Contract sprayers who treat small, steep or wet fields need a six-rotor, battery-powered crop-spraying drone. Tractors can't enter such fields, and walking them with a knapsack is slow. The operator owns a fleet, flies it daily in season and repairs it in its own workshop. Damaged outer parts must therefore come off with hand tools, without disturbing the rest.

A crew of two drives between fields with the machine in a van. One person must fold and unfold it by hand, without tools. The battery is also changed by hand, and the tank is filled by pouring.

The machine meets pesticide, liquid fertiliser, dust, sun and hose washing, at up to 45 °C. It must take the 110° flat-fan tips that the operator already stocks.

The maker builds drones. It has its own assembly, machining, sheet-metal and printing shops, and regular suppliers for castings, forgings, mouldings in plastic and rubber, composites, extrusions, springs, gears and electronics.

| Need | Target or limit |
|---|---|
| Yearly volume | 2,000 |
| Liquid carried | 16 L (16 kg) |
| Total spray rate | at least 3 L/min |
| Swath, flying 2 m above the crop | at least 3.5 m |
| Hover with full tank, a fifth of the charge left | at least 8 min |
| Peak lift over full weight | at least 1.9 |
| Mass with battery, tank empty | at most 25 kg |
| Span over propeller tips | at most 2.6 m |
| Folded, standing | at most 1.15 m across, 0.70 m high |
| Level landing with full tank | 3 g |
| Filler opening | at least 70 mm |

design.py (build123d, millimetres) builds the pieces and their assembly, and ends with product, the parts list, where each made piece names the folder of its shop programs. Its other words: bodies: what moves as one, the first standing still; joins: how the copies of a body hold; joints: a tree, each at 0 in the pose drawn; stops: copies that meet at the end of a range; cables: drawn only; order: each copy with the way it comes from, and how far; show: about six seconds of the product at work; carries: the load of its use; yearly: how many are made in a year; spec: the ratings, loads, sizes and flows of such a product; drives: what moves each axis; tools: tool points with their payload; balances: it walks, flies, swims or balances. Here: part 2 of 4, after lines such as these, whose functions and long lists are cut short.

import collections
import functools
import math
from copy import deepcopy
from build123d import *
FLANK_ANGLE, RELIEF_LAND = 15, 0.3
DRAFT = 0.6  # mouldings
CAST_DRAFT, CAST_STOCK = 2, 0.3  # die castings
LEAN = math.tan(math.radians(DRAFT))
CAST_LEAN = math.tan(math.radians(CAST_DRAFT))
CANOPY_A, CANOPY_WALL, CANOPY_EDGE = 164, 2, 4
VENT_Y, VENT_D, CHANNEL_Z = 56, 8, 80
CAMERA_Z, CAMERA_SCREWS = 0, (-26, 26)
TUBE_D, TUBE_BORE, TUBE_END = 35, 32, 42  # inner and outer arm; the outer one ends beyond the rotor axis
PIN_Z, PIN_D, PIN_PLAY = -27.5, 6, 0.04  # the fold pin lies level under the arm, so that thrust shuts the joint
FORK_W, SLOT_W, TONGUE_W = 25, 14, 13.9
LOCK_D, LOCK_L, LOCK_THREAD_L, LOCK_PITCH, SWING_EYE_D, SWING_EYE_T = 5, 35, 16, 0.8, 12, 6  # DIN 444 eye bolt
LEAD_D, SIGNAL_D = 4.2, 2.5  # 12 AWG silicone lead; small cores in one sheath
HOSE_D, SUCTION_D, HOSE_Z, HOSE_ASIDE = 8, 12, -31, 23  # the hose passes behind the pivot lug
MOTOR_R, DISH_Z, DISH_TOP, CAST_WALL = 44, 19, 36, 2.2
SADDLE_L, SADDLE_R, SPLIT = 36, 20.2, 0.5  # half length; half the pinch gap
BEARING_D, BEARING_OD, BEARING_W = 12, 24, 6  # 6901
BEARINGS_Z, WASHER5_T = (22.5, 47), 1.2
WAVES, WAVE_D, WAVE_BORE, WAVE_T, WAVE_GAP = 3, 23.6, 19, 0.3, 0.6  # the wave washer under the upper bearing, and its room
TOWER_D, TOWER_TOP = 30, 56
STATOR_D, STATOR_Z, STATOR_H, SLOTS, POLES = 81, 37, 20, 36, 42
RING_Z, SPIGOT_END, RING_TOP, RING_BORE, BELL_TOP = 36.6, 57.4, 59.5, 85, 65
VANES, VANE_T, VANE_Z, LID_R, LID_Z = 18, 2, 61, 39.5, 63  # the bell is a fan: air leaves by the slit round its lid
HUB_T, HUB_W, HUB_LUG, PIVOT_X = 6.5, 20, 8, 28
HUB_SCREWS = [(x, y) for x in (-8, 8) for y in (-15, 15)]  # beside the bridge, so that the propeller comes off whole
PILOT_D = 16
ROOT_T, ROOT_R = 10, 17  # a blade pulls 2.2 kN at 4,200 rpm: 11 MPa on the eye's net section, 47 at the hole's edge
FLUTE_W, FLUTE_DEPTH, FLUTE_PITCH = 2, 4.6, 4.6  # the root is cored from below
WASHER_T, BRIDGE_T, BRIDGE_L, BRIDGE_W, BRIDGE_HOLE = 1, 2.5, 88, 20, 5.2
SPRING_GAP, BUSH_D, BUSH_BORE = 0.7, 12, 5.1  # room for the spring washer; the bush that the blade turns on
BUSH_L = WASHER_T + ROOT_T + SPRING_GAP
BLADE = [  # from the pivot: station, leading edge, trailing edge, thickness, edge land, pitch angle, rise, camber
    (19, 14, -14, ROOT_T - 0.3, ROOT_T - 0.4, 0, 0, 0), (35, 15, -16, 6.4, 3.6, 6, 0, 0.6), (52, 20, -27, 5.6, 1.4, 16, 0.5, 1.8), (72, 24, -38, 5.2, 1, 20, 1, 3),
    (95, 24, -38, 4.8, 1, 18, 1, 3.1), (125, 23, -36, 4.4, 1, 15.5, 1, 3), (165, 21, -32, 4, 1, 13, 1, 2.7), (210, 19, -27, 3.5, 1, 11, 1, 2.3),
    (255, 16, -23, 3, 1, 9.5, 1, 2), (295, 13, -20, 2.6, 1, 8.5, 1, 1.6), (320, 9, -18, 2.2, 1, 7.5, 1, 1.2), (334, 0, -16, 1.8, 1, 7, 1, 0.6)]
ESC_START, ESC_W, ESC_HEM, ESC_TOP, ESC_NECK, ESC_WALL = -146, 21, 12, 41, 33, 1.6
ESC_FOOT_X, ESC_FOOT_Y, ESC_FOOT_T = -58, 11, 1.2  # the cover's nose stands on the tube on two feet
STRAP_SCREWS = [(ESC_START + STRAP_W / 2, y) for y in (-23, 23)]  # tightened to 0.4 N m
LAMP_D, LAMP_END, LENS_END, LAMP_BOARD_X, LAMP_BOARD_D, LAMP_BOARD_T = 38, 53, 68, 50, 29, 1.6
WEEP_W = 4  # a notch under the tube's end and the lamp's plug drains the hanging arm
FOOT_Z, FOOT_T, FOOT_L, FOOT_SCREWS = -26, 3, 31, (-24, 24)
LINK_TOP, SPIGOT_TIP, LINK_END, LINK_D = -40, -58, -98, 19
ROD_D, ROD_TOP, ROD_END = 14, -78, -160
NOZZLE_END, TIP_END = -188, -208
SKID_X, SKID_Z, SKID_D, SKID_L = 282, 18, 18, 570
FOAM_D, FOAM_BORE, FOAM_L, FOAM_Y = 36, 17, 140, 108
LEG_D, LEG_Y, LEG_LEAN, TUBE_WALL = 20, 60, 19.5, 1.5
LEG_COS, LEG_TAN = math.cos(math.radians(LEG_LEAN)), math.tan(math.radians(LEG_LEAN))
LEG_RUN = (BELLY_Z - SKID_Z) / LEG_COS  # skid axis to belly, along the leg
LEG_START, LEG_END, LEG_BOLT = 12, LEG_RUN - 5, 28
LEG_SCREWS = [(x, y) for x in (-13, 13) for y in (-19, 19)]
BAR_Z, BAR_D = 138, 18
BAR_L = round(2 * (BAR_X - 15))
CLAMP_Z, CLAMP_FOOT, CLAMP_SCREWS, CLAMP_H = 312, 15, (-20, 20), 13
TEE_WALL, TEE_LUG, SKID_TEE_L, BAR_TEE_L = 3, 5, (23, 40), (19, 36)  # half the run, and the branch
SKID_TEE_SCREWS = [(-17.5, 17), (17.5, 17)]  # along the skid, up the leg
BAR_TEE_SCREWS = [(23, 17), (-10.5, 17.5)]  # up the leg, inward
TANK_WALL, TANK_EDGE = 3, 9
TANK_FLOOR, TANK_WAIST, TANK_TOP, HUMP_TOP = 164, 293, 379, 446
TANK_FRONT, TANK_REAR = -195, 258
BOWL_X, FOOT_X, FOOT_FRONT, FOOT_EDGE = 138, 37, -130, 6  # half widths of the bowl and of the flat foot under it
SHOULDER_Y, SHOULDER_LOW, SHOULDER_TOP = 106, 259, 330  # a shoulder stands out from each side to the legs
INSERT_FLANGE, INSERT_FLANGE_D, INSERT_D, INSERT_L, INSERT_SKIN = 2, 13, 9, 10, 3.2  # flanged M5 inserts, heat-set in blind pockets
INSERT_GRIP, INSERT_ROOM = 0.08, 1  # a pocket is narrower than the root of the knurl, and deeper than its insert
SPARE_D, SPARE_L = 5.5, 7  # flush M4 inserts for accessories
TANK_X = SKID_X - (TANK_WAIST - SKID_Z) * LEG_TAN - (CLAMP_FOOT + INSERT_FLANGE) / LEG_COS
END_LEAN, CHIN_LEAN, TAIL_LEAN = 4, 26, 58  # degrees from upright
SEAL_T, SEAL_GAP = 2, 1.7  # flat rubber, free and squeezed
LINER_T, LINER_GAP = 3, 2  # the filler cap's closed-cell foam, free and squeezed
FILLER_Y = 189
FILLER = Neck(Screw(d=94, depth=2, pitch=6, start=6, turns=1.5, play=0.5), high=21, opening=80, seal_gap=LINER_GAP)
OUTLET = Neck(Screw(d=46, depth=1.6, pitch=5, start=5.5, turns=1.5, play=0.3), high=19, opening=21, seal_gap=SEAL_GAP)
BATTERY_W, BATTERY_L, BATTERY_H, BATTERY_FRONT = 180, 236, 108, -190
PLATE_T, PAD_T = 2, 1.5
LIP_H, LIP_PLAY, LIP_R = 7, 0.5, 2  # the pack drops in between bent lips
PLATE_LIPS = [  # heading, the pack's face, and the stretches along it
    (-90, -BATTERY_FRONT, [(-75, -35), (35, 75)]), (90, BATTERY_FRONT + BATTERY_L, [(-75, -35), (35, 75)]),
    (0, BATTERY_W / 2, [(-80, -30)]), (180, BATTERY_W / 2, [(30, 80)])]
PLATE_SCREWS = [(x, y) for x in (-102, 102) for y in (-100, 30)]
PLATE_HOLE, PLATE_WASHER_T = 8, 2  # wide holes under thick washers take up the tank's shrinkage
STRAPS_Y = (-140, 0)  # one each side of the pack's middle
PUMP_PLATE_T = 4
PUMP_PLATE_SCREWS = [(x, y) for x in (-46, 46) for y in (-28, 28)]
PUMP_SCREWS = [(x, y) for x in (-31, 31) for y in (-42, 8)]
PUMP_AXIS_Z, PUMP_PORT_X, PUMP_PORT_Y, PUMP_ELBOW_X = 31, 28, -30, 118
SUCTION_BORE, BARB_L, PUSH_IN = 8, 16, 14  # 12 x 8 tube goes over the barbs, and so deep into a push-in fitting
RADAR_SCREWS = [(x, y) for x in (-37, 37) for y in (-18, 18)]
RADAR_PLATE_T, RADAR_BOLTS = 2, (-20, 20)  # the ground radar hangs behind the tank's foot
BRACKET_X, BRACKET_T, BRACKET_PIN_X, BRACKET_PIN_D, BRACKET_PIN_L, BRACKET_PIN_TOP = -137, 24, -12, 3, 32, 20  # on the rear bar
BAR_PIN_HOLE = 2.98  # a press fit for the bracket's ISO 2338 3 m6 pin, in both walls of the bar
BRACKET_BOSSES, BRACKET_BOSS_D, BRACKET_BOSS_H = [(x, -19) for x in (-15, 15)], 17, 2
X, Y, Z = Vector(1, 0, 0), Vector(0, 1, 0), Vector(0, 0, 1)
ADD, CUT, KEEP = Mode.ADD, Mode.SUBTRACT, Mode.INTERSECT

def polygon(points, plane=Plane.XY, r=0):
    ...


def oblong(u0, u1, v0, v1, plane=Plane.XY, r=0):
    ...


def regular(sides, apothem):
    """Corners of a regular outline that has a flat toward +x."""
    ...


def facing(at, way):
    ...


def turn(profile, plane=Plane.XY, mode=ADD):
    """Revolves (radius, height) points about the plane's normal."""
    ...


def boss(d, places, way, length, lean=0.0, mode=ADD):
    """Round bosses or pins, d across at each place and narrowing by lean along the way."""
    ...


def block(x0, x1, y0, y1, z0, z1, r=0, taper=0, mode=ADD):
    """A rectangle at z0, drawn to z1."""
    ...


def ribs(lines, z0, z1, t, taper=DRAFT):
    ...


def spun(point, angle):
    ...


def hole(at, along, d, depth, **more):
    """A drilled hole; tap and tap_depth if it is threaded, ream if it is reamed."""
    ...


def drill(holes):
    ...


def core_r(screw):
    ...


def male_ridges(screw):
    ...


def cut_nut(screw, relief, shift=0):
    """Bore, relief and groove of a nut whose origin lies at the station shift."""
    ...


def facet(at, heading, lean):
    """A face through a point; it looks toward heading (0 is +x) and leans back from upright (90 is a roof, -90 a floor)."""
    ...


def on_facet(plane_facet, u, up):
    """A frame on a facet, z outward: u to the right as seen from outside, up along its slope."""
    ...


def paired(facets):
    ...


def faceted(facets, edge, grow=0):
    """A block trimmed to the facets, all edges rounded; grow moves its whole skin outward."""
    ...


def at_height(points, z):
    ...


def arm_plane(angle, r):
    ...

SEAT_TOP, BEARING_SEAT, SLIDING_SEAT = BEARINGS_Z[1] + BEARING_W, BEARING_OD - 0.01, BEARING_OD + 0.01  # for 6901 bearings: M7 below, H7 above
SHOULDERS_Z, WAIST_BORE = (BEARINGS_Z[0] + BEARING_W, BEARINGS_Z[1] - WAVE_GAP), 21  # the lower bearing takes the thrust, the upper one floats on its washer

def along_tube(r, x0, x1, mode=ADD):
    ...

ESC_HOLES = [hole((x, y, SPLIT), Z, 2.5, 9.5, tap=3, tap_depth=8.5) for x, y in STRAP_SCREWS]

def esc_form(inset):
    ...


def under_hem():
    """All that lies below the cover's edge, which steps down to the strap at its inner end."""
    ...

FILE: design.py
def make_esc_cover(drilled=True):
    with BuildPart() as cover:
        add(esc_form(0))
        for x, y in STRAP_SCREWS:
            block(x - 4.8, x + 4.8, y - math.copysign(7, y), y + math.copysign(3.8, y), SPLIT, SPLIT + 7, r=1.2, taper=CAST_DRAFT)
        add(esc_form(ESC_WALL), mode=CUT)
        extrude(under_hem(), 40, both=True, mode=CUT)
        with BuildPart():  # the strap draws the feet down on the tube, and the phase leads pass between them
            add(ribs([((ESC_FOOT_X, side * ESC_FOOT_Y), (ESC_FOOT_X, side * ESC_W)) for side in (1, -1)], ESC_HEM, ESC_TOP, ESC_FOOT_T, -CAST_DRAFT))
            add(esc_form(ESC_WALL / 2), mode=KEEP)
        fillet(cover.edges(Select.NEW), 0.6)
        along_tube(TUBE_D / 2, ESC_START - 1, 0, CUT)
        turn([(0, 0), (MOTOR_R + 0.9, 0), (MOTOR_R + 0.1, ESC_TOP), (0, ESC_TOP)], mode=CUT)
        if drilled:
            drill(ESC_HOLES)
    return cover.part


BELL_HOLES = [hole((x, y, BELL_TOP), -Z, 2.5, 9, tap=3, tap_depth=7) for x, y in HUB_SCREWS]


def make_bell(machined=True):
    """A lid and a rim, joined by the vanes that draw air up through the windings."""
    stock, lean = (0, 0) if machined else (CAST_STOCK, 0.4)
    bore, spigot, shoulder = BEARING_D / 2 - stock, RING_BORE / 2 + stock, RING_TOP - stock
    vane = [(20, VANE_Z), (MOTOR_R - 1, VANE_Z), (MOTOR_R - 1.2, LID_Z - 0.5), (LID_R - 0.5, BELL_TOP - 1), (20, BELL_TOP - 1)]
    with BuildPart() as bell:
        turn([(bore, SEAT_TOP - stock), (7.7, SEAT_TOP - stock), (8.1, 58.5), (9, 59.5), (20.5, 59.5), (23, LID_Z), (LID_R, LID_Z),
              (LID_R - 0.1, BELL_TOP - 0.8), (LID_R - 2, BELL_TOP), (bore - lean, BELL_TOP)])
        turn([(LID_R + 1.2, VANE_Z), (LID_R + 1.4, SPIGOT_END), (spigot, SPIGOT_END), (spigot, shoulder), (MOTOR_R, shoulder), (MOTOR_R - 0.1, VANE_Z + 0.5),
              (LID_R + 2.5, VANE_Z + 0.5)])
        extrude([polygon(vane, Plane.XZ.rotated((0, 0, 360 / VANES * k))).face() for k in range(VANES)], VANE_T / 2, both=True)
        add(ribs([[spun((r, 0), 360 / VANES * k) for r in (19.5, LID_R - 0.3)] for k in range(VANES)], LID_Z + 0.5, VANE_Z, VANE_T + 0.3, CAST_DRAFT))
        if machined:
            drill(BELL_HOLES)
    return bell.part


SHAFT_END, SHAFT_TOP, SHAFT_PRESS = BEARINGS_Z[0] + 0.2, BELL_TOP + 2.5, BEARING_D + 0.04
SHAFT_RUN, SHAFT_LEAD = BEARING_D - 0.01, 1  # g6: it slides through both bearings, and its screw clamps their inner rings
SHAFT = [(SHAFT_RUN / 2 - SHAFT_LEAD, SHAFT_END), (SHAFT_RUN / 2, SHAFT_END + SHAFT_LEAD), (SHAFT_RUN / 2, SEAT_TOP + 0.5),
         (SHAFT_PRESS / 2, SEAT_TOP + 1), (SHAFT_PRESS / 2, BELL_TOP),
         (PILOT_D / 2 - 0.02, BELL_TOP), (PILOT_D / 2 - 0.02, SHAFT_TOP - 0.5), (PILOT_D / 2 - 0.52, SHAFT_TOP)]
SHAFT_HOLES = [hole((0, 0, SHAFT_END), Z, 4.2, 14, tap=5, tap_depth=11)]


def make_shaft():
    with BuildPart() as shaft:
        turn([(0, SHAFT_END), *SHAFT, (0, SHAFT_TOP)])
        drill(SHAFT_HOLES)
    return shaft.part


def sleeve_of(outside, bore, z0, z1, plane=Plane.XY):
    with BuildPart() as ring:
        turn([(bore / 2, z0), (outside / 2, z0), (outside / 2, z1), (bore / 2, z1)], plane)
    return ring.part


SHAFT_SPACER_D, SHAFT_SPACER_BORE, SPACER_L = 15.5, BEARING_D + 0.2, BEARINGS_Z[1] - SHOULDERS_Z[0]
SPACER_COLLAR_D, SPACER_COLLAR_Z = WAIST_BORE - 1, (1.5, 4)


def make_shaft_spacer():  # takes the shaft screw's pull past the balls; its collar centres it in the tower until the shaft is in
    with BuildPart() as spacer:
        boss(SHAFT_SPACER_D, [(0, 0, 0)], Z, SPACER_L)
        boss(SPACER_COLLAR_D, [(0, 0, SPACER_COLLAR_Z[0])], Z, SPACER_COLLAR_Z[1] - SPACER_COLLAR_Z[0])
        boss(SHAFT_SPACER_BORE, [(0, 0, 0)], Z, SPACER_L, mode=CUT)
    return spacer.part


def make_stator():
    with BuildPart() as stator:
        with BuildSketch(Plane.XY.offset(STATOR_Z)):
            Circle(29)
            with PolarLocations(34.4, SLOTS):
                Rectangle(12, 2.4)
            with PolarLocations(STATOR_D / 2 - 0.6, SLOTS):
                Rectangle(1.1, 5.2)
            Circle(TOWER_D / 2 + 0.03, mode=CUT)
            with PolarLocations(21.7, 6):
                Circle(4, mode=CUT)
        extrude(amount=STATOR_H)
        for z, way in ((STATOR_Z, -1), (STATOR_Z + STATOR_H, 1)):  # winding heads
            turn([(29.5, z), (39, z), (39, z + way * 2), (37.5, z + way * 3.5), (31, z + way * 3.5), (29.5, z + way * 2)])
    return stator.part


def make_magnet_ring():
    with BuildPart() as ring:
        turn([(RING_BORE / 2 + 0.02, RING_Z), (MOTOR_R, RING_Z), (MOTOR_R, RING_TOP), (RING_BORE / 2 + 0.02, RING_TOP)])
        with BuildSketch(Plane.XY.offset(STATOR_Z)):
            with PolarLocations(RING_BORE / 2 - 0.75, POLES):
                Rectangle(1.7, 5)
        extrude(amount=STATOR_H)
    return ring.part


HUB_PIVOTS = [hole((x, 0, HUB_T), -Z, 4.2, HUB_T + 2, tap=5, tap_depth=HUB_T + 1) for x in (-PIVOT_X, PIVOT_X)]


def hub_outline():
    x, y = HUB_SCREWS[-1]
    with BuildSketch() as outline:
        SlotCenterToCenter(2 * PIVOT_X, HUB_W)
        RectangleRounded(2 * x + HUB_LUG, 2 * y + HUB_LUG, HUB_LUG / 2)
        offset(amount=4.2)
        offset(amount=-4.2)  # leaves the cutter's radius in the inside corners
    return outline.sketch


def make_prop_hub():
    with BuildPart() as hub:
        extrude(hub_outline(), HUB_T)
        boss(PILOT_D, [(0, 0, 0)], Z, HUB_T, mode=CUT)
        boss(3.4, at_height(HUB_SCREWS, 0), Z, HUB_T, mode=CUT)
        drill(HUB_PIVOTS)
    return hub.part


def make_pivot_bush():
    return sleeve_of(BUSH_D, BUSH_BORE, 0, BUSH_L)


def make_bridge():
    with BuildPart() as bridge:
        with BuildSketch():
            SlotOverall(BRIDGE_L, BRIDGE_W)
            with Locations((-PIVOT_X, 0), (PIVOT_X, 0)):
                Circle(BRIDGE_HOLE / 2, mode=CUT)
        extrude(amount=BRIDGE_T)
    return bridge.part


def chord_line(row, hand):
    """Leading and trailing edge of a blade section."""
    x, lead, trail, _, _, pitch, rise, _ = row
    return [Vector(x, hand * y, rise + y * math.tan(math.radians(pitch))) for y in (lead, trail)]


def blade_section(row, hand):
    """A cambered aerofoil with a small land at each edge."""
    lead, trail = chord_line(row, hand)
    thick, land, camber = row[3], row[4], row[7]
    fullness = [(0, 0), (0.06, 0.5), (0.16, 0.84), (0.33, 1), (0.55, 0.86), (0.78, 0.48), (1, 0)]
    mean = lambda s: lead + (trail - lead) * s + Z * (4 * s * (1 - s) * camber)
    top, under = ([mean(s) + Z * (way * (land + (thick - land) * f) / 2) for s, f in fullness] for way in (1, -1))
    steps = [s for s, _ in fullness]
    return Face(Wire([Edge.make_spline(top, parameters=steps), Edge.make_line(top[-1], under[-1]),
                      Edge.make_spline(under[::-1], parameters=[1 - s for s in steps[::-1]]), Edge.make_line(under[0], top[0])]))


def blade(hand):
    """Origin on the pivot, span along +x; hand 1 leads with +y and so turns anticlockwise."""
    neck, half = BLADE[0][0] + 0.1, BLADE[0][1] + 0.3
    tangent = math.degrees(math.atan2(half, neck) + math.acos(ROOT_R / math.hypot(neck, half)))
    ring, under, floor, run_out = (ROOT_R + BUSH_D / 2) / 2, -ROOT_T / 2, FLUTE_DEPTH - ROOT_T / 2, BLADE[2][0] - 4
    with BuildPart() as wing:
        loft([blade_section(row, hand) for row in BLADE])
        with BuildSketch():
            with BuildLine():
                flank = Polyline(spun((ROOT_R, 0), -tangent), (neck, -half), (neck, half), spun((ROOT_R, 0), tangent))
                ThreePointArc(flank @ 1, (-ROOT_R, 0), flank @ 0)
            make_face()
        extrude(amount=ROOT_T / 2, both=True, taper=DRAFT)
        for way in (Z, -Z):
            boss(BUSH_D + 0.2, [(0, 0, 0)], way, ROOT_T, -LEAN, CUT)
        with BuildPart(mode=CUT):  # flutes follow the pull round the eye, and run out in the shank
            with BuildSketch(Plane.XY.offset(under)):
                Circle(ring + FLUTE_W / 2)
                Circle(ring - FLUTE_W / 2, mode=CUT)
            extrude(amount=FLUTE_DEPTH, taper=2)
            lanes = [FLUTE_PITCH * k for k in range(-2, 3)]
            add(ribs([((math.sqrt(ring ** 2 - y ** 2), y), (run_out, y)) for y in lanes], under, floor, FLUTE_W, 2))
            extrude(polygon([(-ROOT_R, under), (-ROOT_R, floor), (neck + 5, floor), (run_out, under)], Plane.XZ), ROOT_R, both=True, mode=KEEP)
    return wing.part


def make_blade_ccw():
    return blade(1)


def make_blade_cw():
    return blade(-1)


def make_lamp_body():
    """Axis z, along the arm from the rotor axis."""
    r, plug = LAMP_D / 2, TUBE_BORE / 2
    with BuildPart() as body:
        turn([(plug - 2, TUBE_END - 10), (plug - 0.5, TUBE_END - 10), (plug - 0.15, TUBE_END - 9.5), (plug - 0.04, TUBE_END),
              (r, TUBE_END), (r - 0.15, LAMP_END), (r - 1.85, LAMP_END), (r - 1.9, LAMP_END + 3),
              (r - 3.3, LAMP_END + 3), (r - 3.5, TUBE_END + 2), (0, TUBE_END + 2), (0, TUBE_END), (plug - 2.2, TUBE_END)])
        fillet([e for e in body.edges().filter_by(GeomType.CIRCLE).filter_by_position(Axis.Z, TUBE_END - 1, TUBE_END + 3) if e.radius < plug - 0.3], 1)
        boss(SIGNAL_D + 0.1, [(0, 0, TUBE_END)], Z, 2, -0.5, CUT)  # the lead's way through the bulkhead, flared for the glue that seals it
        block(-WEEP_W / 2, WEEP_W / 2, -r, 0, TUBE_END, TUBE_END - 10, taper=-DRAFT, mode=CUT)
        add(ribs([(spun((plug - 3.5, 0), a), spun((r - 3, 0), a)) for a in range(0, 360, 60)], TUBE_END + 2, LAMP_BOARD_X, 1.8))  # seats of the board
    return body.part


def make_lamp_lens():
    r = LAMP_D / 2
    with BuildPart() as lens:
        turn([(r - 1.8, LAMP_END), (r - 0.2, LAMP_END), (r - 0.6, LENS_END - 5), (r - 2.2, LENS_END - 2),
              (r - 6, LENS_END), (7, LENS_END), (5, LENS_END - 1), (0, LENS_END - 1),
              (0, LENS_END - 2.8), (5.5, LENS_END - 2.8), (7.5, LENS_END - 1.8), (r - 6.5, LENS_END - 1.8),
              (r - 3.5, LENS_END - 3.4), (r - 2.3, LENS_END - 5.5), (r - 1.85, LAMP_END + 3)])
        add(ribs([(spun((r - 1.4, 0), a), spun((r + 0.6, 0), a)) for a in range(0, 360, 30)], LAMP_END, LENS_END - 5, 2, 1.5))
    return lens.part


def make_lamp_board():
    with BuildPart() as board:
        boss(LAMP_BOARD_D, [(0, 0, 0)], Z, LAMP_BOARD_T)
    return board.part


def make_nozzle_foot():
    z, r = FOOT_Z - FOOT_T, ROD_D / 2
    with BuildPart() as foot:
        with BuildSketch(Plane.XY.offset(FOOT_Z)):
            Polygon((-FOOT_L, -6), (-8, -17), (8, -17), (FOOT_L, -6), (FOOT_L, 6), (8, 17), (-8, 17), (-FOOT_L, 6), align=None)
            fillet(vertices(), 4)
            with Locations(*[(x, 0) for x in FOOT_SCREWS]):
                Circle(1.7, mode=CUT)
        extrude(amount=-FOOT_T)
        turn([(0, z), (16, z), (LINK_D / 2, LINK_TOP), (r + 0.15, LINK_TOP), (r - 0.05, SPIGOT_TIP + 1), (r - 0.8, SPIGOT_TIP), (0, SPIGOT_TIP)])
        turn([(0, FOOT_Z), (14.2, FOOT_Z), (r - 2.2, LINK_TOP + 1), (r - 2.5, SPIGOT_TIP), (0, SPIGOT_TIP)], mode=CUT)
    return foot.part


LINK_BORE, ROD_BORE = ROD_D - 1, ROD_D - 2


def make_soft_link():
    return sleeve_of(LINK_D, LINK_BORE, LINK_END, LINK_TOP)


def make_nozzle_rod():
    return sleeve_of(ROD_D, ROD_BORE, ROD_END, ROD_TOP)


# ================================================================ landing gear; a leg's frame has z up the leg and x outward
LEG_HOLES = [hole((0, -LEG_D / 2, LEG_RUN - LEG_BOLT), Y, 4.2, LEG_D + 1)]


def make_leg():
    with BuildPart() as leg:
        add(sleeve_of(LEG_D, LEG_D - 2 * TUBE_WALL, LEG_START, LEG_END))
        drill(LEG_HOLES)
    return leg.part


BELLY_IN_LEG = Plane.XY.rotated((0, LEG_LEAN, 0))
SOCKET_L, SOCKET_W, SOCKET_R, SOCKET_FLANGE = 42, 26, LEG_D / 2 + 3.5, 4
LEG_SOCKET_HOLES = [
    hole((0, 0, -SOCKET_L), Z, LEG_D - 0.2, SOCKET_L + 6, ream=LEG_D + 0.05), hole((0, -SOCKET_R - 1, -LEG_BOLT), Y, 4.2, 2 * SOCKET_R + 2),
    *[hole(BELLY_IN_LEG.from_local_coords((x, y, 0)), -BELLY_IN_LEG.z_dir, 4.5, SOCKET_FLANGE + 0.5) for x, y in LEG_SCREWS]]


def make_leg_socket(drilled=True):
    """Origin where the leg's axis meets the belly."""
    with BuildPart() as socket:
        block(-21, 19.5, -SOCKET_W, SOCKET_W, 12, -16, r=6, taper=DRAFT)
        split(bisect_by=BELLY_IN_LEG.offset(-SOCKET_FLANGE))
        boss(2 * SOCKET_R + 0.6, [(0, 0, 8)], -Z, SOCKET_L + 8, LEAN)
        split(bisect_by=BELLY_IN_LEG, keep=Keep.BOTTOM)
        boss(LEG_D - 0.5, [(0, 0, 8)], -Z, SOCKET_L + 8, LEAN, CUT)
        if drilled:
            drill(LEG_SOCKET_HOLES)
    return socket.part


def tee_half(run_d, branch_d, lengths, branch_angle, screws, hole_d, side=1):
    """Half of a split tee, lying on z = 0: the run along x, the branch turned from it by an angle."""
    way, taper, (run_l, branch_l) = Vector(spun((1, 0), branch_angle)), CAST_DRAFT, lengths
    with BuildPart(mode=Mode.PRIVATE) as half:
        for d, start, end, axis in ((run_d, -run_l, run_l, X), (branch_d, 0, branch_l, way)):
            with BuildPart():
                boss(d + 2 * TEE_WALL, [axis * start], axis, end - start)
                extrude(oblong(start, end, -20, 20, Plane((0, 0, side * SPLIT), x_dir=axis, z_dir=Z)), side * 20, taper=taper, mode=KEEP)
        for x, y in screws:
            root = Vector(x, y) * 0.45
            with BuildSketch(Plane.XY.offset(side * SPLIT)):
                with Locations((Vector(x, y) + root) / 2):
                    SlotCenterToCenter((Vector(x, y) - root).length, 10, rotation=math.degrees(math.atan2(y, x)))
            extrude(amount=side * (TEE_LUG - SPLIT), taper=taper)
        boss(run_d, [X * -2 * run_l], X, 4 * run_l, mode=CUT)
        boss(branch_d, [(0, 0, 0)], way, branch_l + 1, mode=CUT)
        if hole_d:
            boss(hole_d, at_height(screws, 0), Z * side, TEE_LUG, -CAST_LEAN, CUT)
    return half.part


SKID_BOLT_SEAT = LEG_D / 2 + TEE_WALL + 1.5
SKID_HOLES = [hole((SKID_D / 2, 0, z), -X, 3.2, SKID_D + 1) for z in (-LEG_Y, LEG_Y)]


def make_skid_tee():
    with BuildPart() as half:
        add(tee_half(SKID_D, LEG_D, SKID_TEE_L, 90, SKID_TEE_SCREWS, 3.3))
        boss(8, [(0, 0, LEG_D / 2 + 0.5)], Z, SKID_BOLT_SEAT - LEG_D / 2 - 0.5, LEAN)
        boss(3.3, [(0, 0, 0)], Z, SKID_BOLT_SEAT, mode=CUT)
    return half.part


BAR_TEE_HOLES = [hole((x, y, -SPLIT), -Z, 2.5, TEE_LUG + 2, tap=3, tap_depth=TEE_LUG + 1) for x, y in BAR_TEE_SCREWS]


def make_bar_tee_cap():
    with BuildPart() as half:
        add(tee_half(LEG_D, BAR_D, BAR_TEE_L, 90 - LEG_LEAN, BAR_TEE_SCREWS, 3.3))
    return half.part


def make_bar_tee_base(drilled=True):
    with BuildPart() as half:
        add(tee_half(LEG_D, BAR_D, BAR_TEE_L, 90 - LEG_LEAN, BAR_TEE_SCREWS, 0, -1))
        if drilled:
            drill(BAR_TEE_HOLES)
    return half.part


def make_skid():
    with BuildPart() as skid:
        add(sleeve_of(SKID_D, SKID_D - 2 * TUBE_WALL, -SKID_L / 2, SKID_L / 2))
        drill(SKID_HOLES)
    return skid.part


def make_skid_foam():
    return sleeve_of(FOAM_D, FOAM_BORE, 0, FOAM_L)


CROSS_BAR_HOLES = [*[hole((x, 0, BAR_D / 2), -Z, 4.2, BAR_D + 1) for x in RADAR_BOLTS],
                   hole((BRACKET_X + BRACKET_PIN_X, 0, BAR_D / 2), -Z, BRACKET_PIN_D - 0.2, BAR_D + 2, ream=BAR_PIN_HOLE)]


def make_front_bar():
    return sleeve_of(BAR_D, BAR_D - 2 * TUBE_WALL, -BAR_L / 2, BAR_L / 2, Plane.YZ)


def make_rear_bar():
    with BuildPart() as bar:
        add(make_front_bar())
        drill(CROSS_BAR_HOLES)
    return bar.part


BRACKET_FACE, BRACKET_L, BRACKET_WALL = BRACKET_T / 2 + BRACKET_BOSS_H, (-17, 21), 2.6
BRACKET_HOLES = [hole((BRACKET_L[0], 0, 0), X, BAR_D + 0.2, BRACKET_L[1] - BRACKET_L[0]),
                 hole((BRACKET_PIN_X, 0, BRACKET_T / 2), -Z, BRACKET_PIN_D - 0.2, BRACKET_T + 4, ream=BRACKET_PIN_D)]


def bracket_outline(inset=0, y=0):
    (left, right), top, low = BRACKET_L, BRACKET_T / 2, BRACKET_BOSSES[0][1]
    with BuildSketch(Plane.XZ.offset(-y)) as outline:
        Polygon((left, low - 5), (right - 6, low - 5), (right, low + 4), (-2, top), (left, top), align=None)
        if inset:
            offset(amount=-inset)
    return outline.sketch


def make_bar_bracket(drilled=True):
    """Origin on the rear bar's axis. It is threaded on the bar and pinned; the screws in its two bosses hold the delivery tee behind it."""
    (left, right), top = BRACKET_L, BRACKET_T / 2
    with BuildPart() as bracket:
        extrude(bracket_outline(), top, both=True, taper=1)
        with BuildSketch(Plane.YZ):
            Circle(top - 0.3)
            Rectangle(BRACKET_T - 0.6, 40, align=(Align.CENTER, Align.MAX))
        extrude(amount=right, both=True, mode=KEEP)
        for way in (Y, -Y):
            boss(BRACKET_BOSS_D, [(x, 0, z) for x, z in BRACKET_BOSSES], way, BRACKET_FACE, 2 * LEAN)
        front, back = ([(x, y, z) for x, z in BRACKET_BOSSES] for y in (-BRACKET_FACE, BRACKET_FACE))
        boss(BRACKET_BOSS_D - 2 * BRACKET_WALL, back, -Y, 2 * BRACKET_FACE - BRACKET_WALL, LEAN, CUT)
        with BuildPart(mode=CUT):  # cored from behind
            extrude(bracket_outline(BRACKET_WALL, BRACKET_FACE), BRACKET_FACE + top - BRACKET_WALL, taper=DRAFT)
            split(bisect_by=Plane((0, 0, -4), z_dir=(0, -LEAN, 1)), keep=Keep.BOTTOM)
        boss(4.5, front, Y, BRACKET_WALL, mode=CUT)
        boss(BAR_D - 0.2, [(left, 0, 0)], X, right - left, LEAN, CUT)
        if drilled:
            drill(BRACKET_HOLES)
    return bracket.part


PINCH_X, PINCH_W = LEG_D / 2 + 7.5, 5
LEG_CLAMP_HOLES = [
    hole((0, 0, CLAMP_H), -Z, LEG_D - 0.2, 2 * CLAMP_H + 1, ream=LEG_D), hole((PINCH_X, -PINCH_W - 1, 0), Y, 4.2, 2 * PINCH_W + 2),
    *[hole((-CLAMP_FOOT, y, 0), X, 6.2, 4.5) for y in CLAMP_SCREWS]]
CLAMP_FOOT_T, CLAMP_FOOT_W = 4, 27


def make_leg_clamp(drilled=True):
    """A slit collar with a foot toward -x."""
    with BuildPart() as clamp:
        for way in (1, -1):
            boss(LEG_D + 7, [(0, 0, 0)], Z * way, CLAMP_H, 2 * LEAN)
            block(-CLAMP_FOOT, CLAMP_FOOT_T - CLAMP_FOOT, -CLAMP_FOOT_W, CLAMP_FOOT_W, 0, way * CLAMP_H, r=1, taper=DRAFT)
            block(LEG_D / 2, PINCH_X + 6, -PINCH_W, PINCH_W, 0, way * 8, r=1.5, taper=DRAFT)
        for way in (1, -1):
            boss(LEG_D - 0.6, [(0, 0, 0)], Z * way, CLAMP_H, -2 * LEAN, CUT)
            block(0, PINCH_X + 7, -0.9, 0.9, 0, way * CLAMP_H, taper=-DRAFT, mode=CUT)
        if drilled:
            drill(LEG_CLAMP_HOLES)
    return clamp.part


# ================================================================ tank
NOSE, CHIN = facet((0, TANK_FRONT, TANK_WAIST), -90, END_LEAN), facet((0, TANK_FRONT, TANK_WAIST), -90, -CHIN_LEAN)
JAW, TOE = facet((40, -144, 189), -52, -62), facet((0, FOOT_FRONT, TANK_FLOOR), -90, -20)
BACK, TAIL = facet((0, TANK_REAR, TANK_WAIST), 90, END_LEAN), facet((0, TANK_REAR, TANK_WAIST), 90, -TAIL_LEAN)
FLANK = facet((TANK_X, 0, TANK_WAIST), 0, LEG_LEAN)
BILGE = facet((94, -100, 196), 8, -70)
BOWL = [
    facet((0, 0, TANK_TOP), 0, 90), facet((0, 0, TANK_FLOOR + 6), 0, -90), NOSE, CHIN, BACK, TAIL,
    *paired([facet((BOWL_X, 0, TANK_WAIST), 0, 13), facet((BOWL_X, 0, TANK_WAIST), 0, -3), facet((BOWL_X - 1, -100, 255), 2, -17), facet((124, -100, 218), 4, -47), BILGE, JAW,
             facet((116, TANK_FRONT, TANK_WAIST), -24, 14), facet((116, TANK_FRONT, TANK_WAIST), -24, -24),
             facet((58, TANK_REAR, TANK_WAIST), 22, 4), facet((58, TANK_REAR, TANK_WAIST), 22, -28)])]

SHOULDER = [
    facet((TANK_X, 0, SHOULDER_TOP), 0, 75), facet((60, 0, 0), 180, 0), facet((0, -160, 0), -90, 0), FLANK,
    facet((TANK_X, 0, TANK_WAIST), 0, -1), facet((TANK_X, -SHOULDER_Y, SHOULDER_LOW), -11, -80),
    *[facet((TANK_X, side * SHOULDER_Y, TANK_WAIST), heading, lean) for side, heading, under in ((-1, -48, -4), (1, 60, -25)) for lean in (4, under)]]
FOOT = [facet((0, 0, TANK_FLOOR), 0, -90), facet((0, 0, 205), 0, 90), TOE, facet((0, 36, TANK_FLOOR), 90, -50), *paired([facet((FOOT_X, 0, TANK_FLOOR), 0, -33)])]
HUMP = [  # under the filler
    facet((0, 0, HUMP_TOP), 0, 90), facet((0, 0, TANK_WAIST + 30), 0, -90), facet((0, 50, TANK_TOP), -90, 42), facet((0, 38, 0), -90, 0),
    facet((0, TANK_REAR - 9, TANK_TOP), 90, 3), *paired([facet((108, 0, TANK_TOP), 0, 12), facet((51, TANK_REAR - 9, TANK_TOP), 21, 4)])]
NOSE_GROOVE = [facet((0, TANK_FRONT + 70, TANK_TOP), 90, -6), facet((0, TANK_FRONT, 335), 90, -80), facet((0, 0, 420), 0, 90),  # drains the top
               facet((0, -230, 0), -90, 0), *paired([facet((10, TANK_FRONT, 335), 0, -6)])]
CHIN_GROOVE = [facet((0, TANK_FRONT + 11, TANK_WAIST - 8), 90, CHIN_LEAN), facet((0, TANK_FRONT, TANK_WAIST - 6), 90, 80), facet((0, 0, 140), 0, -90),
               facet((0, -230, 0), -90, 0), *paired([facet((9, TANK_FRONT, TANK_WAIST), 6, 4)])]


def recess(frame, half_width, half_length, depth, flare=50):
    """Facets of a shallow trough in the face that the frame lies on."""
    c, s = math.cos(math.radians(flare)), math.sin(math.radians(flare))
    sides = [(frame.origin + way * (side * half), way * (side * c) - frame.z_dir * s) for way,
             half in ((frame.x_dir, half_width), (frame.y_dir, half_length)) for side in (1, -1)]
    return [*sides, (frame.origin - frame.z_dir * depth, -frame.z_dir), (frame.origin + frame.z_dir * 8, frame.z_dir)]


RECESSES = [  # across the chin; along the tail, under the battery and under its straps
    recess(on_facet(CHIN, 0, -44), 66, 37, 4, 66), recess(on_facet(TAIL, 0, -113), 27, 78, 9),
    recess(Plane((0, -66, TANK_TOP)), 86, 98, 34, 35), *[recess(Plane((0, y, TANK_TOP)), 104, 18, 6) for y in STRAPS_Y]]
TANK_PARTING = TANK_WAIST + 0.5
FILLER_TOP, OUTLET_END = HUMP_TOP + FILLER.high, TANK_FLOOR - OUTLET.high
FILLER_NECK, OUTLET_NECK = Pos(0, FILLER_Y, HUMP_TOP), Pos(0, 0, TANK_FLOOR) * Rot(180, 0, 0)


def leg_frame(side, y, z=SKID_Z):
    """A frame on a leg's axis at a height."""
    return Rot(0, 0, 90 - 90 * side) * Pos(SKID_X - (z - SKID_Z) * LEG_TAN, side * y, z) * Rot(0, -LEG_LEAN, 0)


LEGS = [(side, y) for side in (1, -1) for y in (-LEG_Y, LEG_Y)]
PUMP_FRAME = on_facet(TAIL, 0, -112).location
REAR_RADAR_FRAME = on_facet(BACK, 0, 42).location
CLAMP_SEATS = [leg_frame(side, y, CLAMP_Z) * Pos(-CLAMP_FOOT - INSERT_FLANGE, v, 0) * Rot(0, 90, 0) for side, y in LEGS for v in CLAMP_SCREWS]
PLATE_SEATS = [Pos(x, y, TANK_TOP) for x, y in PLATE_SCREWS]
PUMP_SEATS = [PUMP_FRAME * Pos(x, y) for x, y in PUMP_PLATE_SCREWS]
RADAR_SEATS = [REAR_RADAR_FRAME * Pos(x, y) for x, y in RADAR_SCREWS]
SPARE_SEATS = [  # for a front radar and a second pump
    *[on_facet(face, side * u, up).location for face, u, up in ((NOSE, 43, 70), (CHIN, 33, -92), (TOE, 31, 13), (TAIL, 42, -172)) for side in (1, -1)],
    *[on_facet(face, side * u, -14).location for face, side in zip(paired([BILGE]), (1, -1)) for u in (40, 80)]]
INSERT_SEATS = CLAMP_SEATS + PLATE_SEATS + PUMP_SEATS + RADAR_SEATS
TANK_HOLES = [hole((0, 0, OUTLET_END), Z, OUTLET.opening, TANK_WALL + 2), hole((0, FILLER_Y, FILLER_TOP), -Z, FILLER.opening, TANK_WALL + 2)]


@functools.cache
def tank_form(inset):
    with BuildPart() as form:
        shoulder = faceted(SHOULDER, TANK_EDGE, -inset)
        for lobe in (faceted(BOWL, TANK_EDGE, -inset), shoulder, shoulder.mirror(Plane.YZ), faceted(FOOT, FOOT_EDGE, -inset), faceted(HUMP, TANK_EDGE, -inset)):
            add(lobe)
        for groove in (NOSE_GROOVE, CHIN_GROOVE, *RECESSES):
            add(faceted(groove, 3, inset), mode=CUT)
        for neck, place in ((FILLER, FILLER_NECK), (OUTLET, OUTLET_NECK)):
            r, top, edge = core_r(neck.thread) - inset, neck.high - inset, 0.6 if inset else 1
            flare = [(r + 0.6 * inset + 1, -inset - 1), (r, -0.4 * inset)] if inset else [(r, -1)]
            turn([(0, -inset - 1), *flare, (r, top - edge), (r - edge, top), (0, top)], Plane(place))
            if not inset:
                add([place * coil for coil in male_ridges(neck.thread)])
    return form.part


def insert_pockets(grow=0):
    """The pins that core the inserts' pockets, or with grow the skin that melts over them."""
    pins = []
    for d, length, seats in ((INSERT_D, INSERT_L, INSERT_SEATS), (SPARE_D, SPARE_L, SPARE_SEATS)):
        with BuildPart(mode=Mode.PRIVATE) as pin:
            boss(d + 2 * grow, [(0, 0, 0)], -Z, length + INSERT_ROOM + grow)
            fillet(pin.edges().sort_by(Axis.Z)[0], INSERT_ROOM + grow)
        pins += [seat * deepcopy(pin.part) for seat in seats]
    return pins


def make_tank(opened=True):
    """The wall runs unbroken over the blind end of every pocket."""
    with BuildPart() as tank:
        add(tank_form(0))
        with BuildPart(mode=CUT):
            add(tank_form(TANK_WALL))
            add(insert_pockets(INSERT_SKIN), mode=CUT)
        add(insert_pockets(), mode=CUT)
        if opened:
            drill(TANK_HOLES)
    return tank.part


GRIP_H, CAP_SHORT, CAP_WALL = 5.2, 3, 3


def cap_seat(neck):
    return neck.high + neck.seal_gap


def cap_relief(neck):
    return cap_seat(neck) - neck.thread.pitch - RELIEF_LAND, cap_seat(neck) - RELIEF_LAND


OUTLET_PORT_D, OUTLET_PORT_L, OUTLET_PORT_PITCH = 13.157, 9, 1.337  # G1/4
OUTLET_PORT = [hole((0, 0, cap_seat(OUTLET) + OUTLET_PORT_L), -Z, 11.8, OUTLET_PORT_L + 4, tap=OUTLET_PORT_D, tap_depth=OUTLET_PORT_L + 3, pitch=OUTLET_PORT_PITCH)]


def screw_cap(neck, port_d, port_l, threaded):
    """A ribbed cap; z runs along its neck from the tank's skin."""
    r, cored, seat = neck.thread.d / 2, core_r(neck.thread) + neck.thread.play - 0.1, cap_seat(neck)
    with BuildPart() as cap:
        turn([(port_d / 2, seat), (cored - (seat - CAP_SHORT) * LEAN, seat), (cored, CAP_SHORT), (r + CAP_WALL + 0.4, CAP_SHORT), (r + CAP_WALL, seat + 1.5),
              (r + CAP_WALL - 1.4, seat + CAP_WALL), (port_d / 2 + 3.6, seat + CAP_WALL), (port_d / 2 + 3.5, seat + port_l), (port_d / 2 + port_l * LEAN, seat + port_l)])
        add(ribs([(spun((r + CAP_WALL - 1, 0), a), spun((r + GRIP_H, 0), a)) for a in range(0, 360, 30)], CAP_SHORT, seat + 0.5, 3.2, 1))
        if threaded:
            cut_nut(neck.thread, cap_relief(neck))  # cut, not moulded
    return cap.part


def make_filler_cap(threaded=True):
    return screw_cap(FILLER, VENT_D, CANOPY_WALL, threaded)


def make_outlet_cap(threaded=True):
    with BuildPart() as cap:
        add(screw_cap(OUTLET, 11.4, OUTLET_PORT_L, threaded))
        if threaded:
            drill(OUTLET_PORT)
    return cap.part


FILLER_SEAL = (FILLER.thread.d + 2, FILLER.opening - 2)  # pushed past its cap's thread
OUTLET_SEAL = (OUTLET.thread.d - 3.5, OUTLET.opening + 9)


def make_filler_seal():
    return sleeve_of(*FILLER_SEAL, 0, LINER_T)


def make_outlet_seal():
    return sleeve_of(*OUTLET_SEAL, 0, SEAL_T)


def plate_outline(lips=0):
    """The flat of the plate, as far as its bends and so much further."""
    inset = LIP_R + 1
    with BuildSketch() as outline:
        add(oblong(inset - BATTERY_W / 2, BATTERY_W / 2 - inset, BATTERY_FRONT + inset, BATTERY_FRONT + BATTERY_L - inset, r=8))
        for y in {y for _, y in PLATE_SCREWS}:
            with Locations((0, y)):
                SlotCenterToCenter(2 * PLATE_SCREWS[-1][0], 18)
        with Locations(*[(0, y) for y in STRAPS_Y]):
            RectangleRounded(BATTERY_W, 30, 2)
        for heading, face, stretches in PLATE_LIPS:
            for stretch in stretches:
                add(oblong(face - 2 * inset, face + LIP_PLAY - LIP_R + lips, *stretch), rotation=heading)
        with Locations(*PLATE_SCREWS):
            Circle(PLATE_HOLE / 2, mode=CUT)
        for x in (-40.5, 40.5):
            for y0, y1 in ((-172, -110), (-90, 20)):
                add(oblong(x - 30.5, x + 30.5, y0, y1, r=8), mode=CUT)
    return outline.sketch


def make_battery_plate():
    high = PLATE_T + PAD_T + LIP_H
    with BuildSketch() as lip:
        with Locations((0, PLATE_T + LIP_R)):
            Circle(PLATE_T + LIP_R)
            Circle(LIP_R, mode=CUT)
        add(oblong(0, high, 0, PLATE_T + LIP_R), mode=KEEP)
        add(oblong(LIP_R, LIP_R + PLATE_T, PLATE_T + LIP_R, high))
    with BuildPart() as plate:
        extrude(plate_outline(), PLATE_T)
        for heading, face, stretches in PLATE_LIPS:
            for start, end in stretches:
                section = Rot(0, 0, heading) * Pos(face + LIP_PLAY - LIP_R, start) * Plane.XZ.location * lip.sketch
                extrude(section, end - start, dir=spun((0, 1), heading))
    return plate.part


PUMP_PLATE_HOLES = [hole((x, y, PUMP_PLATE_T), -Z, 3.3, PUMP_PLATE_T + 3, tap=4, tap_depth=PUMP_PLATE_T + 2) for x, y in PUMP_SCREWS]


def make_pump_plate(drilled=True):
    with BuildPart() as plate:
        with BuildSketch():
            RectangleRounded(110, 104, 8)
            RectangleRounded(50, 82, 6, mode=CUT)
            with Locations(*PUMP_PLATE_SCREWS):
                SlotOverall(14, 5.5, rotation=90, mode=CUT)
        extrude(amount=PUMP_PLATE_T)
        if drilled:
            drill(PUMP_PLATE_HOLES)
    return plate.part


RADAR_BAR_Y = -44  # the cross bar, from the ground radar's middle


def make_radar_plate():
    with BuildPart() as plate:
        with BuildSketch():
            Polygon((-46, -26), (-30, RADAR_BAR_Y - 8), (30, RADAR_BAR_Y - 8), (46, -26), (46, 27), (-46, 27), align=None)
            fillet(vertices(), 6)
            with Locations(*RADAR_SCREWS, *[(x, RADAR_BAR_Y) for x in RADAR_BOLTS]):
                Circle(2.25, mode=CUT)
        extrude(amount=RADAR_PLATE_T)
    return plate.part


# ================================================================ bought parts
def screw(kind, d, length):
    """ISO4762 cap or ISO7380 button head; the shank points to -z."""
    across, high = {"cap": ({3: 5.5, 4: 7, 5: 8.5}[d], d), "button": (1.9 * d, 0.55 * d)}[kind]
    r, tip = across / 2, 0.12 * d
    crown = {"cap": [(r, 0.9 * high), (r - 0.1 * high, high)], "button": [(r, 0.15 * high), (0.9 * r, 0.4 * high), (0.45 * r, high)]}[kind]
    with BuildPart() as part:
        turn([(0, -length), (d / 2 - tip, -length), (d / 2, tip - length), (d / 2, 0), (r, 0), *crown, (0, high)])
        extrude(polygon(regular(6, (0.4 if kind == "cap" else 0.31) * d), Plane.XY.offset(0.45 * high)), high, mode=CUT)
    return part.part


def lock_nut(d):
    flats, body, high = {3: (5.5, 2.4, 4), 4: (7, 3.2, 5), 5: (8, 4.7, 6.2)}[d]
    with BuildPart() as nut:
        extrude(polygon([spun(p, 30) for p in regular(6, flats / 2)]), body)
        turn([(0, body), (0.47 * flats, body), (0.4 * flats, high), (0, high)])
        boss(d, [(0, 0, 0)], Z, high, mode=CUT)
    return nut.part


def curved_washer(outside, bore, t, gap):
    """Crown down on the piece that turns, edges up; drawn 0.1 into the faces on both sides."""
    r, rise = outside / 2, gap + 0.2 - t
    with BuildPart() as washer:
        with BuildSketch(Plane.XZ):
            with BuildLine():
                for z in (-0.1, t - 0.1):
                    ThreePointArc((-r, z + rise), (0, z), (r, z + rise))
                for x in (-r, r):
                    Line((x, rise - 0.1), (x, rise + t - 0.1))
            make_face()
        extrude(amount=r, both=True)
        add(sleeve_of(outside - 0.1, bore, -1, 2), mode=KEEP)
    return washer.part


def make_spring_washer():
    return curved_washer(BRIDGE_W, BUSH_D + 0.4, 0.3, SPRING_GAP)


def make_wave_washer():
    """Preloads both rotor bearings the way the thrust pulls; drawn 0.1 into the faces on both sides."""
    rise = WAVE_GAP + 0.2 - WAVE_T
    stations = [(phase / WAVES, rise * math.sin(math.radians(phase / 2)) ** 2 - 0.1) for phase in range(90, 451, 30)]
    with BuildPart() as wave:
        loft([oblong(WAVE_BORE / 2, WAVE_D / 2, z, z + WAVE_T, Plane.XZ.rotated((0, 0, angle))) for angle, z in stations])
    with BuildPart() as washer:
        with PolarLocations(0, WAVES):
            add(wave.part)
    return washer.part


def make_swing_bolt():
    """Origin in its eye; the shank points to +z."""
    with BuildPart() as bolt:
        rim, flat = SWING_EYE_D / 2, SWING_EYE_T / 2
        turn([(0, -flat), (rim - 0.8, -flat), (rim, -1), (rim, 1), (rim - 0.8, flat), (0, flat)], Plane.YZ)
        turn([(0, 0), (LOCK_D / 2, 0), (LOCK_D / 2, LOCK_L - 0.5), (LOCK_D / 2 - 0.5, LOCK_L), (0, LOCK_L)])
        boss(LOCK_D + 0.06, [(-flat, 0, 0)], X, SWING_EYE_T, mode=CUT)
    return bolt.part


PIN_THREAD_L = 9.5


def make_hinge_pin():
    """ISO 7379 shoulder screw; the shank points to -z."""
    r, tip = (PIN_D - PIN_PLAY) / 2, -FORK_W - PIN_THREAD_L
    with BuildPart() as pin:
        turn([(0, tip), (2, tip), (2.5, tip + 0.5), (2.5, -FORK_W), (r - 0.2, -FORK_W), (r, 0.4 - FORK_W), (r, 0), (5, 0), (5, 4), (4.5, 4.5), (0, 4.5)])
        extrude(polygon(regular(6, 1.5), Plane.XY.offset(2)), 3, mode=CUT)
    return pin.part


def dowel_pin(d, length):
    return turned([(0, 0), (d / 2 - 0.3, 0), (d / 2, 0.6), (d / 2, length - 0.6), (d / 2 - 0.3, length), (0, length)])


def turned(profile):
    with BuildPart() as part:
        turn(profile)
    return part.part


def case(length, width, high, ports=()):
    """A boxed module standing on z = 0, with its plugs (x0, x1, y0, y1)."""
    with BuildPart() as box:
        block(-width / 2, width / 2, -length / 2, length / 2, 0, high, r=3)
        chamfer(box.faces().sort_by(Axis.Z)[-1].edges(), 0.8)
        for port in ports:
            block(*port, high - 5.5, high - 1)
    return box.part


def knurled_shank(d, length):
    """It fills a pocket of diameter d, and leads in with a short cone."""
    r = (d + INSERT_GRIP) / 2
    turn([(0, -length), (r - 0.4, -length), (r, 1.5 - length), (r, 0), (0, 0)])


def make_tank_insert():  # knurl and barbs left off
    with BuildPart() as insert:
        knurled_shank(INSERT_D, INSERT_L)
        boss(INSERT_FLANGE_D, [(0, 0, 0)], Z, INSERT_FLANGE)
        boss(5, [(0, 0, INSERT_FLANGE)], -Z, INSERT_FLANGE + INSERT_L - 1.5, mode=CUT)
    return insert.part


def make_spare_insert():  # knurl left off
    with BuildPart() as insert:
        knurled_shank(SPARE_D, SPARE_L)
        boss(4, [(0, 0, 0)], -Z, SPARE_L - 1, mode=CUT)
    return insert.part


def make_camera():
    with BuildPart() as camera:
        extrude(polygon([(-44, -17), (44, -17), (44, 9), (28, 18), (-28, 18), (-44, 9)], r=11), 22)
        fillet(camera.faces().sort_by(Axis.Z)[-1].edges(), 3)
        boss(15, [(x, -2, 22) for x in (-29, 29)], -Z, 2, mode=CUT)
        boss(16, [(0, 0, 22)], Z, 2.5)
        boss(10, [(0, 0, 24.5)], -Z, 1.5, 1, CUT)
        boss(11, [(0, 0, 0)], -Z, 10)
        boss(3, [(x, 0, 0) for x in CAMERA_SCREWS], Z, 9, mode=CUT)
    return camera.part


def make_battery():
    with BuildPart() as battery:
        block(-BATTERY_W / 2, BATTERY_W / 2, BATTERY_FRONT, BATTERY_FRONT + BATTERY_L, 0, BATTERY_H)
        fillet(battery.edges(), 4)
        front = Plane.XZ.offset(-BATTERY_FRONT)
        extrude(oblong(-78, 78, 12, BATTERY_H - 18, front, 2), -1.5, mode=CUT)
        extrude(oblong(-76, 76, 14, BATTERY_H - 20, front, 1), -1.5)
    return battery.part


def make_battery_strap():
    half, high = BATTERY_W / 2, BATTERY_H + PLATE_T + PAD_T
    with BuildPart() as strap:
        extrude(oblong(-half - 1.2, half + 1.2, -1.2, high + 1.2, Plane.XZ, 1.5), 12.5, both=True)
        extrude(oblong(-half, half, 0, high, Plane.XZ), 12.5, both=True, mode=CUT)
    return strap.part


def make_radar():
    with BuildPart() as radar:
        extrude(polygon([(-44, -28), (-36, -36), (-24, -36), (-20, -30), (20, -30), (24, -36), (36, -36), (44, -28), (44, 26), (38, 32), (-38, 32), (-44, 26)]), 5)
        block(-31, 31, -28, 32, 5, 21, r=5, taper=3)
        extrude(polygon(regular(6, 6), facing((0, 31, 11), Y)), 5)
        boss(10, [(0, 36, 11)], Y, 5, 0.4)
        for side in (1, -1):  # the flange is ribbed, and has a cover screw sunk in each corner
            for y0, y1 in ((-9.5, -1), (1, 9.5)):
                block(side * 33, side * 42, y0, y1, 5, 2, r=1, mode=CUT)
            corners = [(side * 30, -32, 5), (side * 35, 28, 5)]
            boss(5.5, corners, -Z, 3, mode=CUT)
            boss(4, [(x, y, 2) for x, y, _ in corners], Z, 1.5, 0.4)
        with BuildSketch():
            with Locations(*RADAR_SCREWS):
                SlotOverall(13, 5.2, rotation=90)
        extrude(amount=5, mode=CUT)
    return radar.part


def barb(at, way):
    """A hose tail with two barbs."""
    r = SUCTION_BORE / 2
    turn([(0, -6), (r + 2, -6), (r + 2, 0), (r + 0.1, 0), (r + 0.1, 7), (r + 0.6, 7), (r + 0.1, 11.5), (r + 0.6, 11.5), (r - 0.3, BARB_L), (0, BARB_L)], facing(at, way))


def make_pump():
    """Head and motor base on their feet; the axis lies along y."""
    z = PUMP_AXIS_Z
    with BuildPart() as pump:
        extrude(oblong(-25, 25, z - 25, z + 25, Plane.XZ.offset(8), 7), 40)
        extrude(oblong(-18, 18, z - 16, z + 16, Plane.XZ.offset(48), 4), 12)
        block(-21, 21, -46, -10, z + 25, z + 29, r=5)  # valve cover, with its ducts and five screws
        block(-12, 12, -22, -14, z + 29, z + 31, r=3.5)
        add(ribs([((side * 9, -39), (side * 6, -21)) for side in (1, -1)], z + 29, z + 30.5, 5))
        boss(5, at_height([(0, -42.5), *[(x, y) for x in (-17, 17) for y in (-30, -14)]], z + 29), Z, 1.6, 0.5)
        boss(5.5, [(0, -60, z)], -Y, 3, 0.3)  # the pressure switch's screw
        boss(8, [(side * 26, -19, z + 10) for side in (1, -1)], Y, 11)  # tie bolts in their lugs
        boss(5, [(side * 26, -22, z + 10) for side in (1, -1)], Y, 24)
        boss(50, [(0, -8, z)], Y, 24)
        boss(8, [(0, 16, z)], Y, 30)
        for x, y in PUMP_SCREWS:
            block(min(x * 1.2, x / 4), max(x * 1.2, x / 4), y - 6, y + 6, 0, 4, r=2)
            block(min(x * 0.7, x / 4), max(x * 0.7, x / 4), y - 5, y + 5, 4, z - 10)
        boss(4.5, at_height(PUMP_SCREWS, 0), Z, 4, mode=CUT)
        for side in (1, -1):
            barb((side * PUMP_PORT_X, PUMP_PORT_Y, z), X * side)
            boss(6, [(side * (PUMP_PORT_X + BARB_L), PUMP_PORT_Y, z)], X * -side, 22, mode=CUT)
    return pump.part


def make_hose_clamp():
    with BuildPart() as clamp:
        add(sleeve_of(SUCTION_D + 0.8, SUCTION_D - 0.4, 1, 6))
        block(-2, 2, SUCTION_D / 2, SUCTION_D / 2 + 3, 1, 6)
    return clamp.part


def make_pump_rotor():
    return turned([(4.05, 16.5), (26, 16.5), (26, 46), (23, 49), (0, 49), (0, 46.2), (4.05, 46.2)])


def push_fit(ports, reach, eye=False):
    """A push-in fitting; each port is a way and a tube's size, and has its mouth at reach from the middle."""
    with BuildPart() as fitting:
        Sphere(ports[0][1] / 2 + 1.5)
        for way, hose in ports:
            turn([(0, 0), (hose / 2 + 1.2, 0), (hose / 2 + 1.2, reach - 13), (hose / 2 + 2.8, reach - 12),
                  (hose / 2 + 2.8, reach - 3), (hose / 2 + 1, reach - 3), (hose / 2 + 1, reach - 1.5),
                  (hose / 2 + 2.4, reach - 1.5), (hose / 2 + 2.4, reach), (0, reach)], facing((0, 0, 0), way))
        if eye:
            (first, first_hose), (last, last_hose) = ports[0], ports[-1]
            add(sleeve_of(7, 3.2, -3, 3, Plane(first * (last_hose / 2 + 4) + last * (first_hose / 2 + 4))))
        for way, hose in ports:
            boss(hose - 2.5, [(0, 0, 0)], way, reach, mode=CUT)
            boss(hose, [way * reach], -way, PUSH_IN, mode=CUT)
    return fitting.part


def ports_of(hose, *ways):
    return [(way, hose) for way in ways]


ELBOW_DROP, ELBOW_REACH, FITTING_REACH, COUPLER_REACH = 16, 26, 22, 17


TEE_AT, TEE_RISE, TEE_FOOT_T = (0, 28, -10), 40, 8  # from the bracket's origin; degrees of its branch
TEE_FRAME = Pos(TEE_AT) * Rot(TEE_RISE, 0, 0)


def make_hose_tee():
    (left, low), (right, _) = BRACKET_BOSSES
    with BuildPart() as tee:
        with BuildSketch(Plane((0, BRACKET_FACE, low), x_dir=X, z_dir=Y)):
            SlotCenterToCenter(right - left, BRACKET_BOSS_D - 3)
        extrude(amount=TEE_FOOT_T)
        block(-5, 5, BRACKET_FACE + 1, TEE_AT[1] + 2, low - 2, TEE_AT[2] - 4)
        add(TEE_FRAME * push_fit(ports_of(HOSE_D, X, -X, Y), FITTING_REACH))
        boss(4, [(x, BRACKET_FACE, z) for x, z in BRACKET_BOSSES], Y, TEE_FOOT_T, mode=CUT)
    return tee.part


def make_strainer():
    r = OUTLET.opening / 2 + 0.04
    with BuildPart() as strainer:
        turn([(r - 1, 0.1 - SEAL_GAP), (r + 3, 0.1 - SEAL_GAP), (r + 3, 0), (r, 0), (r, TANK_WALL), (r - 0.4, 50), (0, 50), (0, 49), (r - 1.4, 49)])
        for angle in range(0, 180, 45):  # the mesh over its windows is left off
            extrude(oblong(-2.5, 2.5, TANK_WALL + 1, 46, arm_plane(angle, 0)), r + 1, both=True, mode=CUT)
    return strainer.part


def make_outlet_elbow():
    with BuildPart() as elbow:
        add(push_fit(ports_of(SUCTION_D, X), ELBOW_REACH))
        boss(OUTLET_PORT_D, [(0, 0, 4)], Z, ELBOW_DROP + 4)
        extrude(polygon(regular(6, 8.5), Plane.XY.offset(ELBOW_DROP)), -6)
        boss(9, [(0, 0, 0)], Z, ELBOW_DROP + 8, mode=CUT)
    return elbow.part


METER_D, METER_H, METER_PORT, TIE_X = 36, 20, 19, 10


def make_flow_meter():
    with BuildPart() as meter:
        boss(METER_D, [(0, 0, -METER_H / 2)], Z, METER_H)
        lugs = [spun((METER_D / 2 + 1, 0), a) for a in (-25, 25, 155, 205)]  # the lid's screws
        boss(6, at_height(lugs, -2), Z, METER_H / 2)
        boss(4, at_height(lugs, METER_H / 2 - 2), Z, 1.4, 0.5)
        barb((0, METER_PORT, 0), Y)
        boss(16, [(0, -METER_PORT, 0)], Y, OUTLET_PORT_L)
        boss(OUTLET_PORT_D, [(0, -METER_PORT, 0)], Y, OUTLET_PORT_L + 1, mode=CUT)  # G1/4
        boss(6, [(0, -METER_PORT, 0)], Y, 2 * METER_PORT + BARB_L, mode=CUT)
    return meter.part


def make_meter_tie():
    half, bar = math.sqrt((METER_D / 2) ** 2 - (TIE_X - 1.8) ** 2), -METER_H / 2 - BAR_D / 2
    under_bar = [Vector(0, bar) + Vector(BAR_D / 2 / math.cos(math.pi / 12), 0).rotate(Axis.Z, a) for a in range(195, 360, 30)]
    inside = polygon([(half, -METER_H / 2), (half, METER_H / 2), (-half, METER_H / 2), (-half, -METER_H / 2), *under_bar], Plane.YZ)
    with BuildPart() as tie:
        with BuildSketch(Plane.YZ):
            add(Plane.YZ.to_local_coords(inside))
            offset(amount=1)
        extrude(amount=1.8, both=True)
        extrude(inside, 1.8, both=True, mode=CUT)
        block(-2.8, 2.8, -3, 3, METER_H / 2 + 0.5, METER_H / 2 + 4.5)
    return tie.part


NOZZLE_INLET, EYE_Z = (-14.5, 0, ROD_END + 12), -135


def make_hose_eye():
    with BuildPart() as eye:
        for x, d in ((0, ROD_D), (NOZZLE_INLET[0], HOSE_D)):
            add(sleeve_of(d + 2, d, EYE_Z - 1.5, EYE_Z + 1.5, Plane((x, 0, 0))))
        block(NOZZLE_INLET[0] + HOSE_D / 2 + 0.3, -ROD_D / 2 - 0.3, -1.5, 1.5, EYE_Z - 1.5, EYE_Z + 1.5)
    return eye.part


def make_nozzle_body():
    valve = (ROD_END + NOZZLE_END) / 2 + 1
    with BuildPart() as body:
        turn([(0, NOZZLE_END), (7.5, NOZZLE_END), (7.5, ROD_END), (ROD_D / 2 - 1.04, ROD_END), (ROD_D / 2 - 1.04, ROD_END + 15), (0, ROD_END + 15)])
        turn([(0, -20), (5, -20), (5, 0), (7, 4), (9.5, 8), (9.5, 13), (12, 13), (12, 26), (6, 28), (5, 36), (0, 36)], facing((0, 0, valve), X))
        boss(8, [NOZZLE_INLET], -Z, NOZZLE_INLET[2] - valve)
        turn([(0, 0), (6.2, 0), (6.2, 1.5), (5, 1.5), (5, 3), (6.6, 3), (6.6, PUSH_IN), (4, PUSH_IN + 3), (0, PUSH_IN + 3)], facing(NOZZLE_INLET, -Z))  # push-in socket
        boss(HOSE_D, [NOZZLE_INLET], -Z, PUSH_IN, mode=CUT)
        boss(4, [NOZZLE_INLET], -Z, NOZZLE_INLET[2] - valve, mode=CUT)
        boss(4, [(NOZZLE_INLET[0], 0, valve)], X, -NOZZLE_INLET[0], mode=CUT)
        boss(4, [(0, 0, valve + 2)], -Z, 20, mode=CUT)
    return body.part


def make_nozzle_cap():
    with BuildPart() as cap:
        turn([(0.4, TIP_END), (5, TIP_END), (6, TIP_END + 3), (9, TIP_END + 4), (11, TIP_END + 8), (11, NOZZLE_END + 1.5),
              (7.5, NOZZLE_END + 1.5), (7.5, NOZZLE_END), (2, NOZZLE_END), (2, TIP_END + 3)])
        for side in (1, -1):
            block(-2, 2, side * 8, side * 16, NOZZLE_END, TIP_END + 4, r=1)
        block(-0.5, 0.5, -5, 5, TIP_END, TIP_END + 1.5, mode=CUT)  # the fan's slit, set across the line of flight
    return cap.part


def brick(x0, x1, y0, y1, z0, z1, r=1):
    with BuildPart() as box:
        block(x0, x1, y0, y1, z0, z1, r=r)
    return box.part
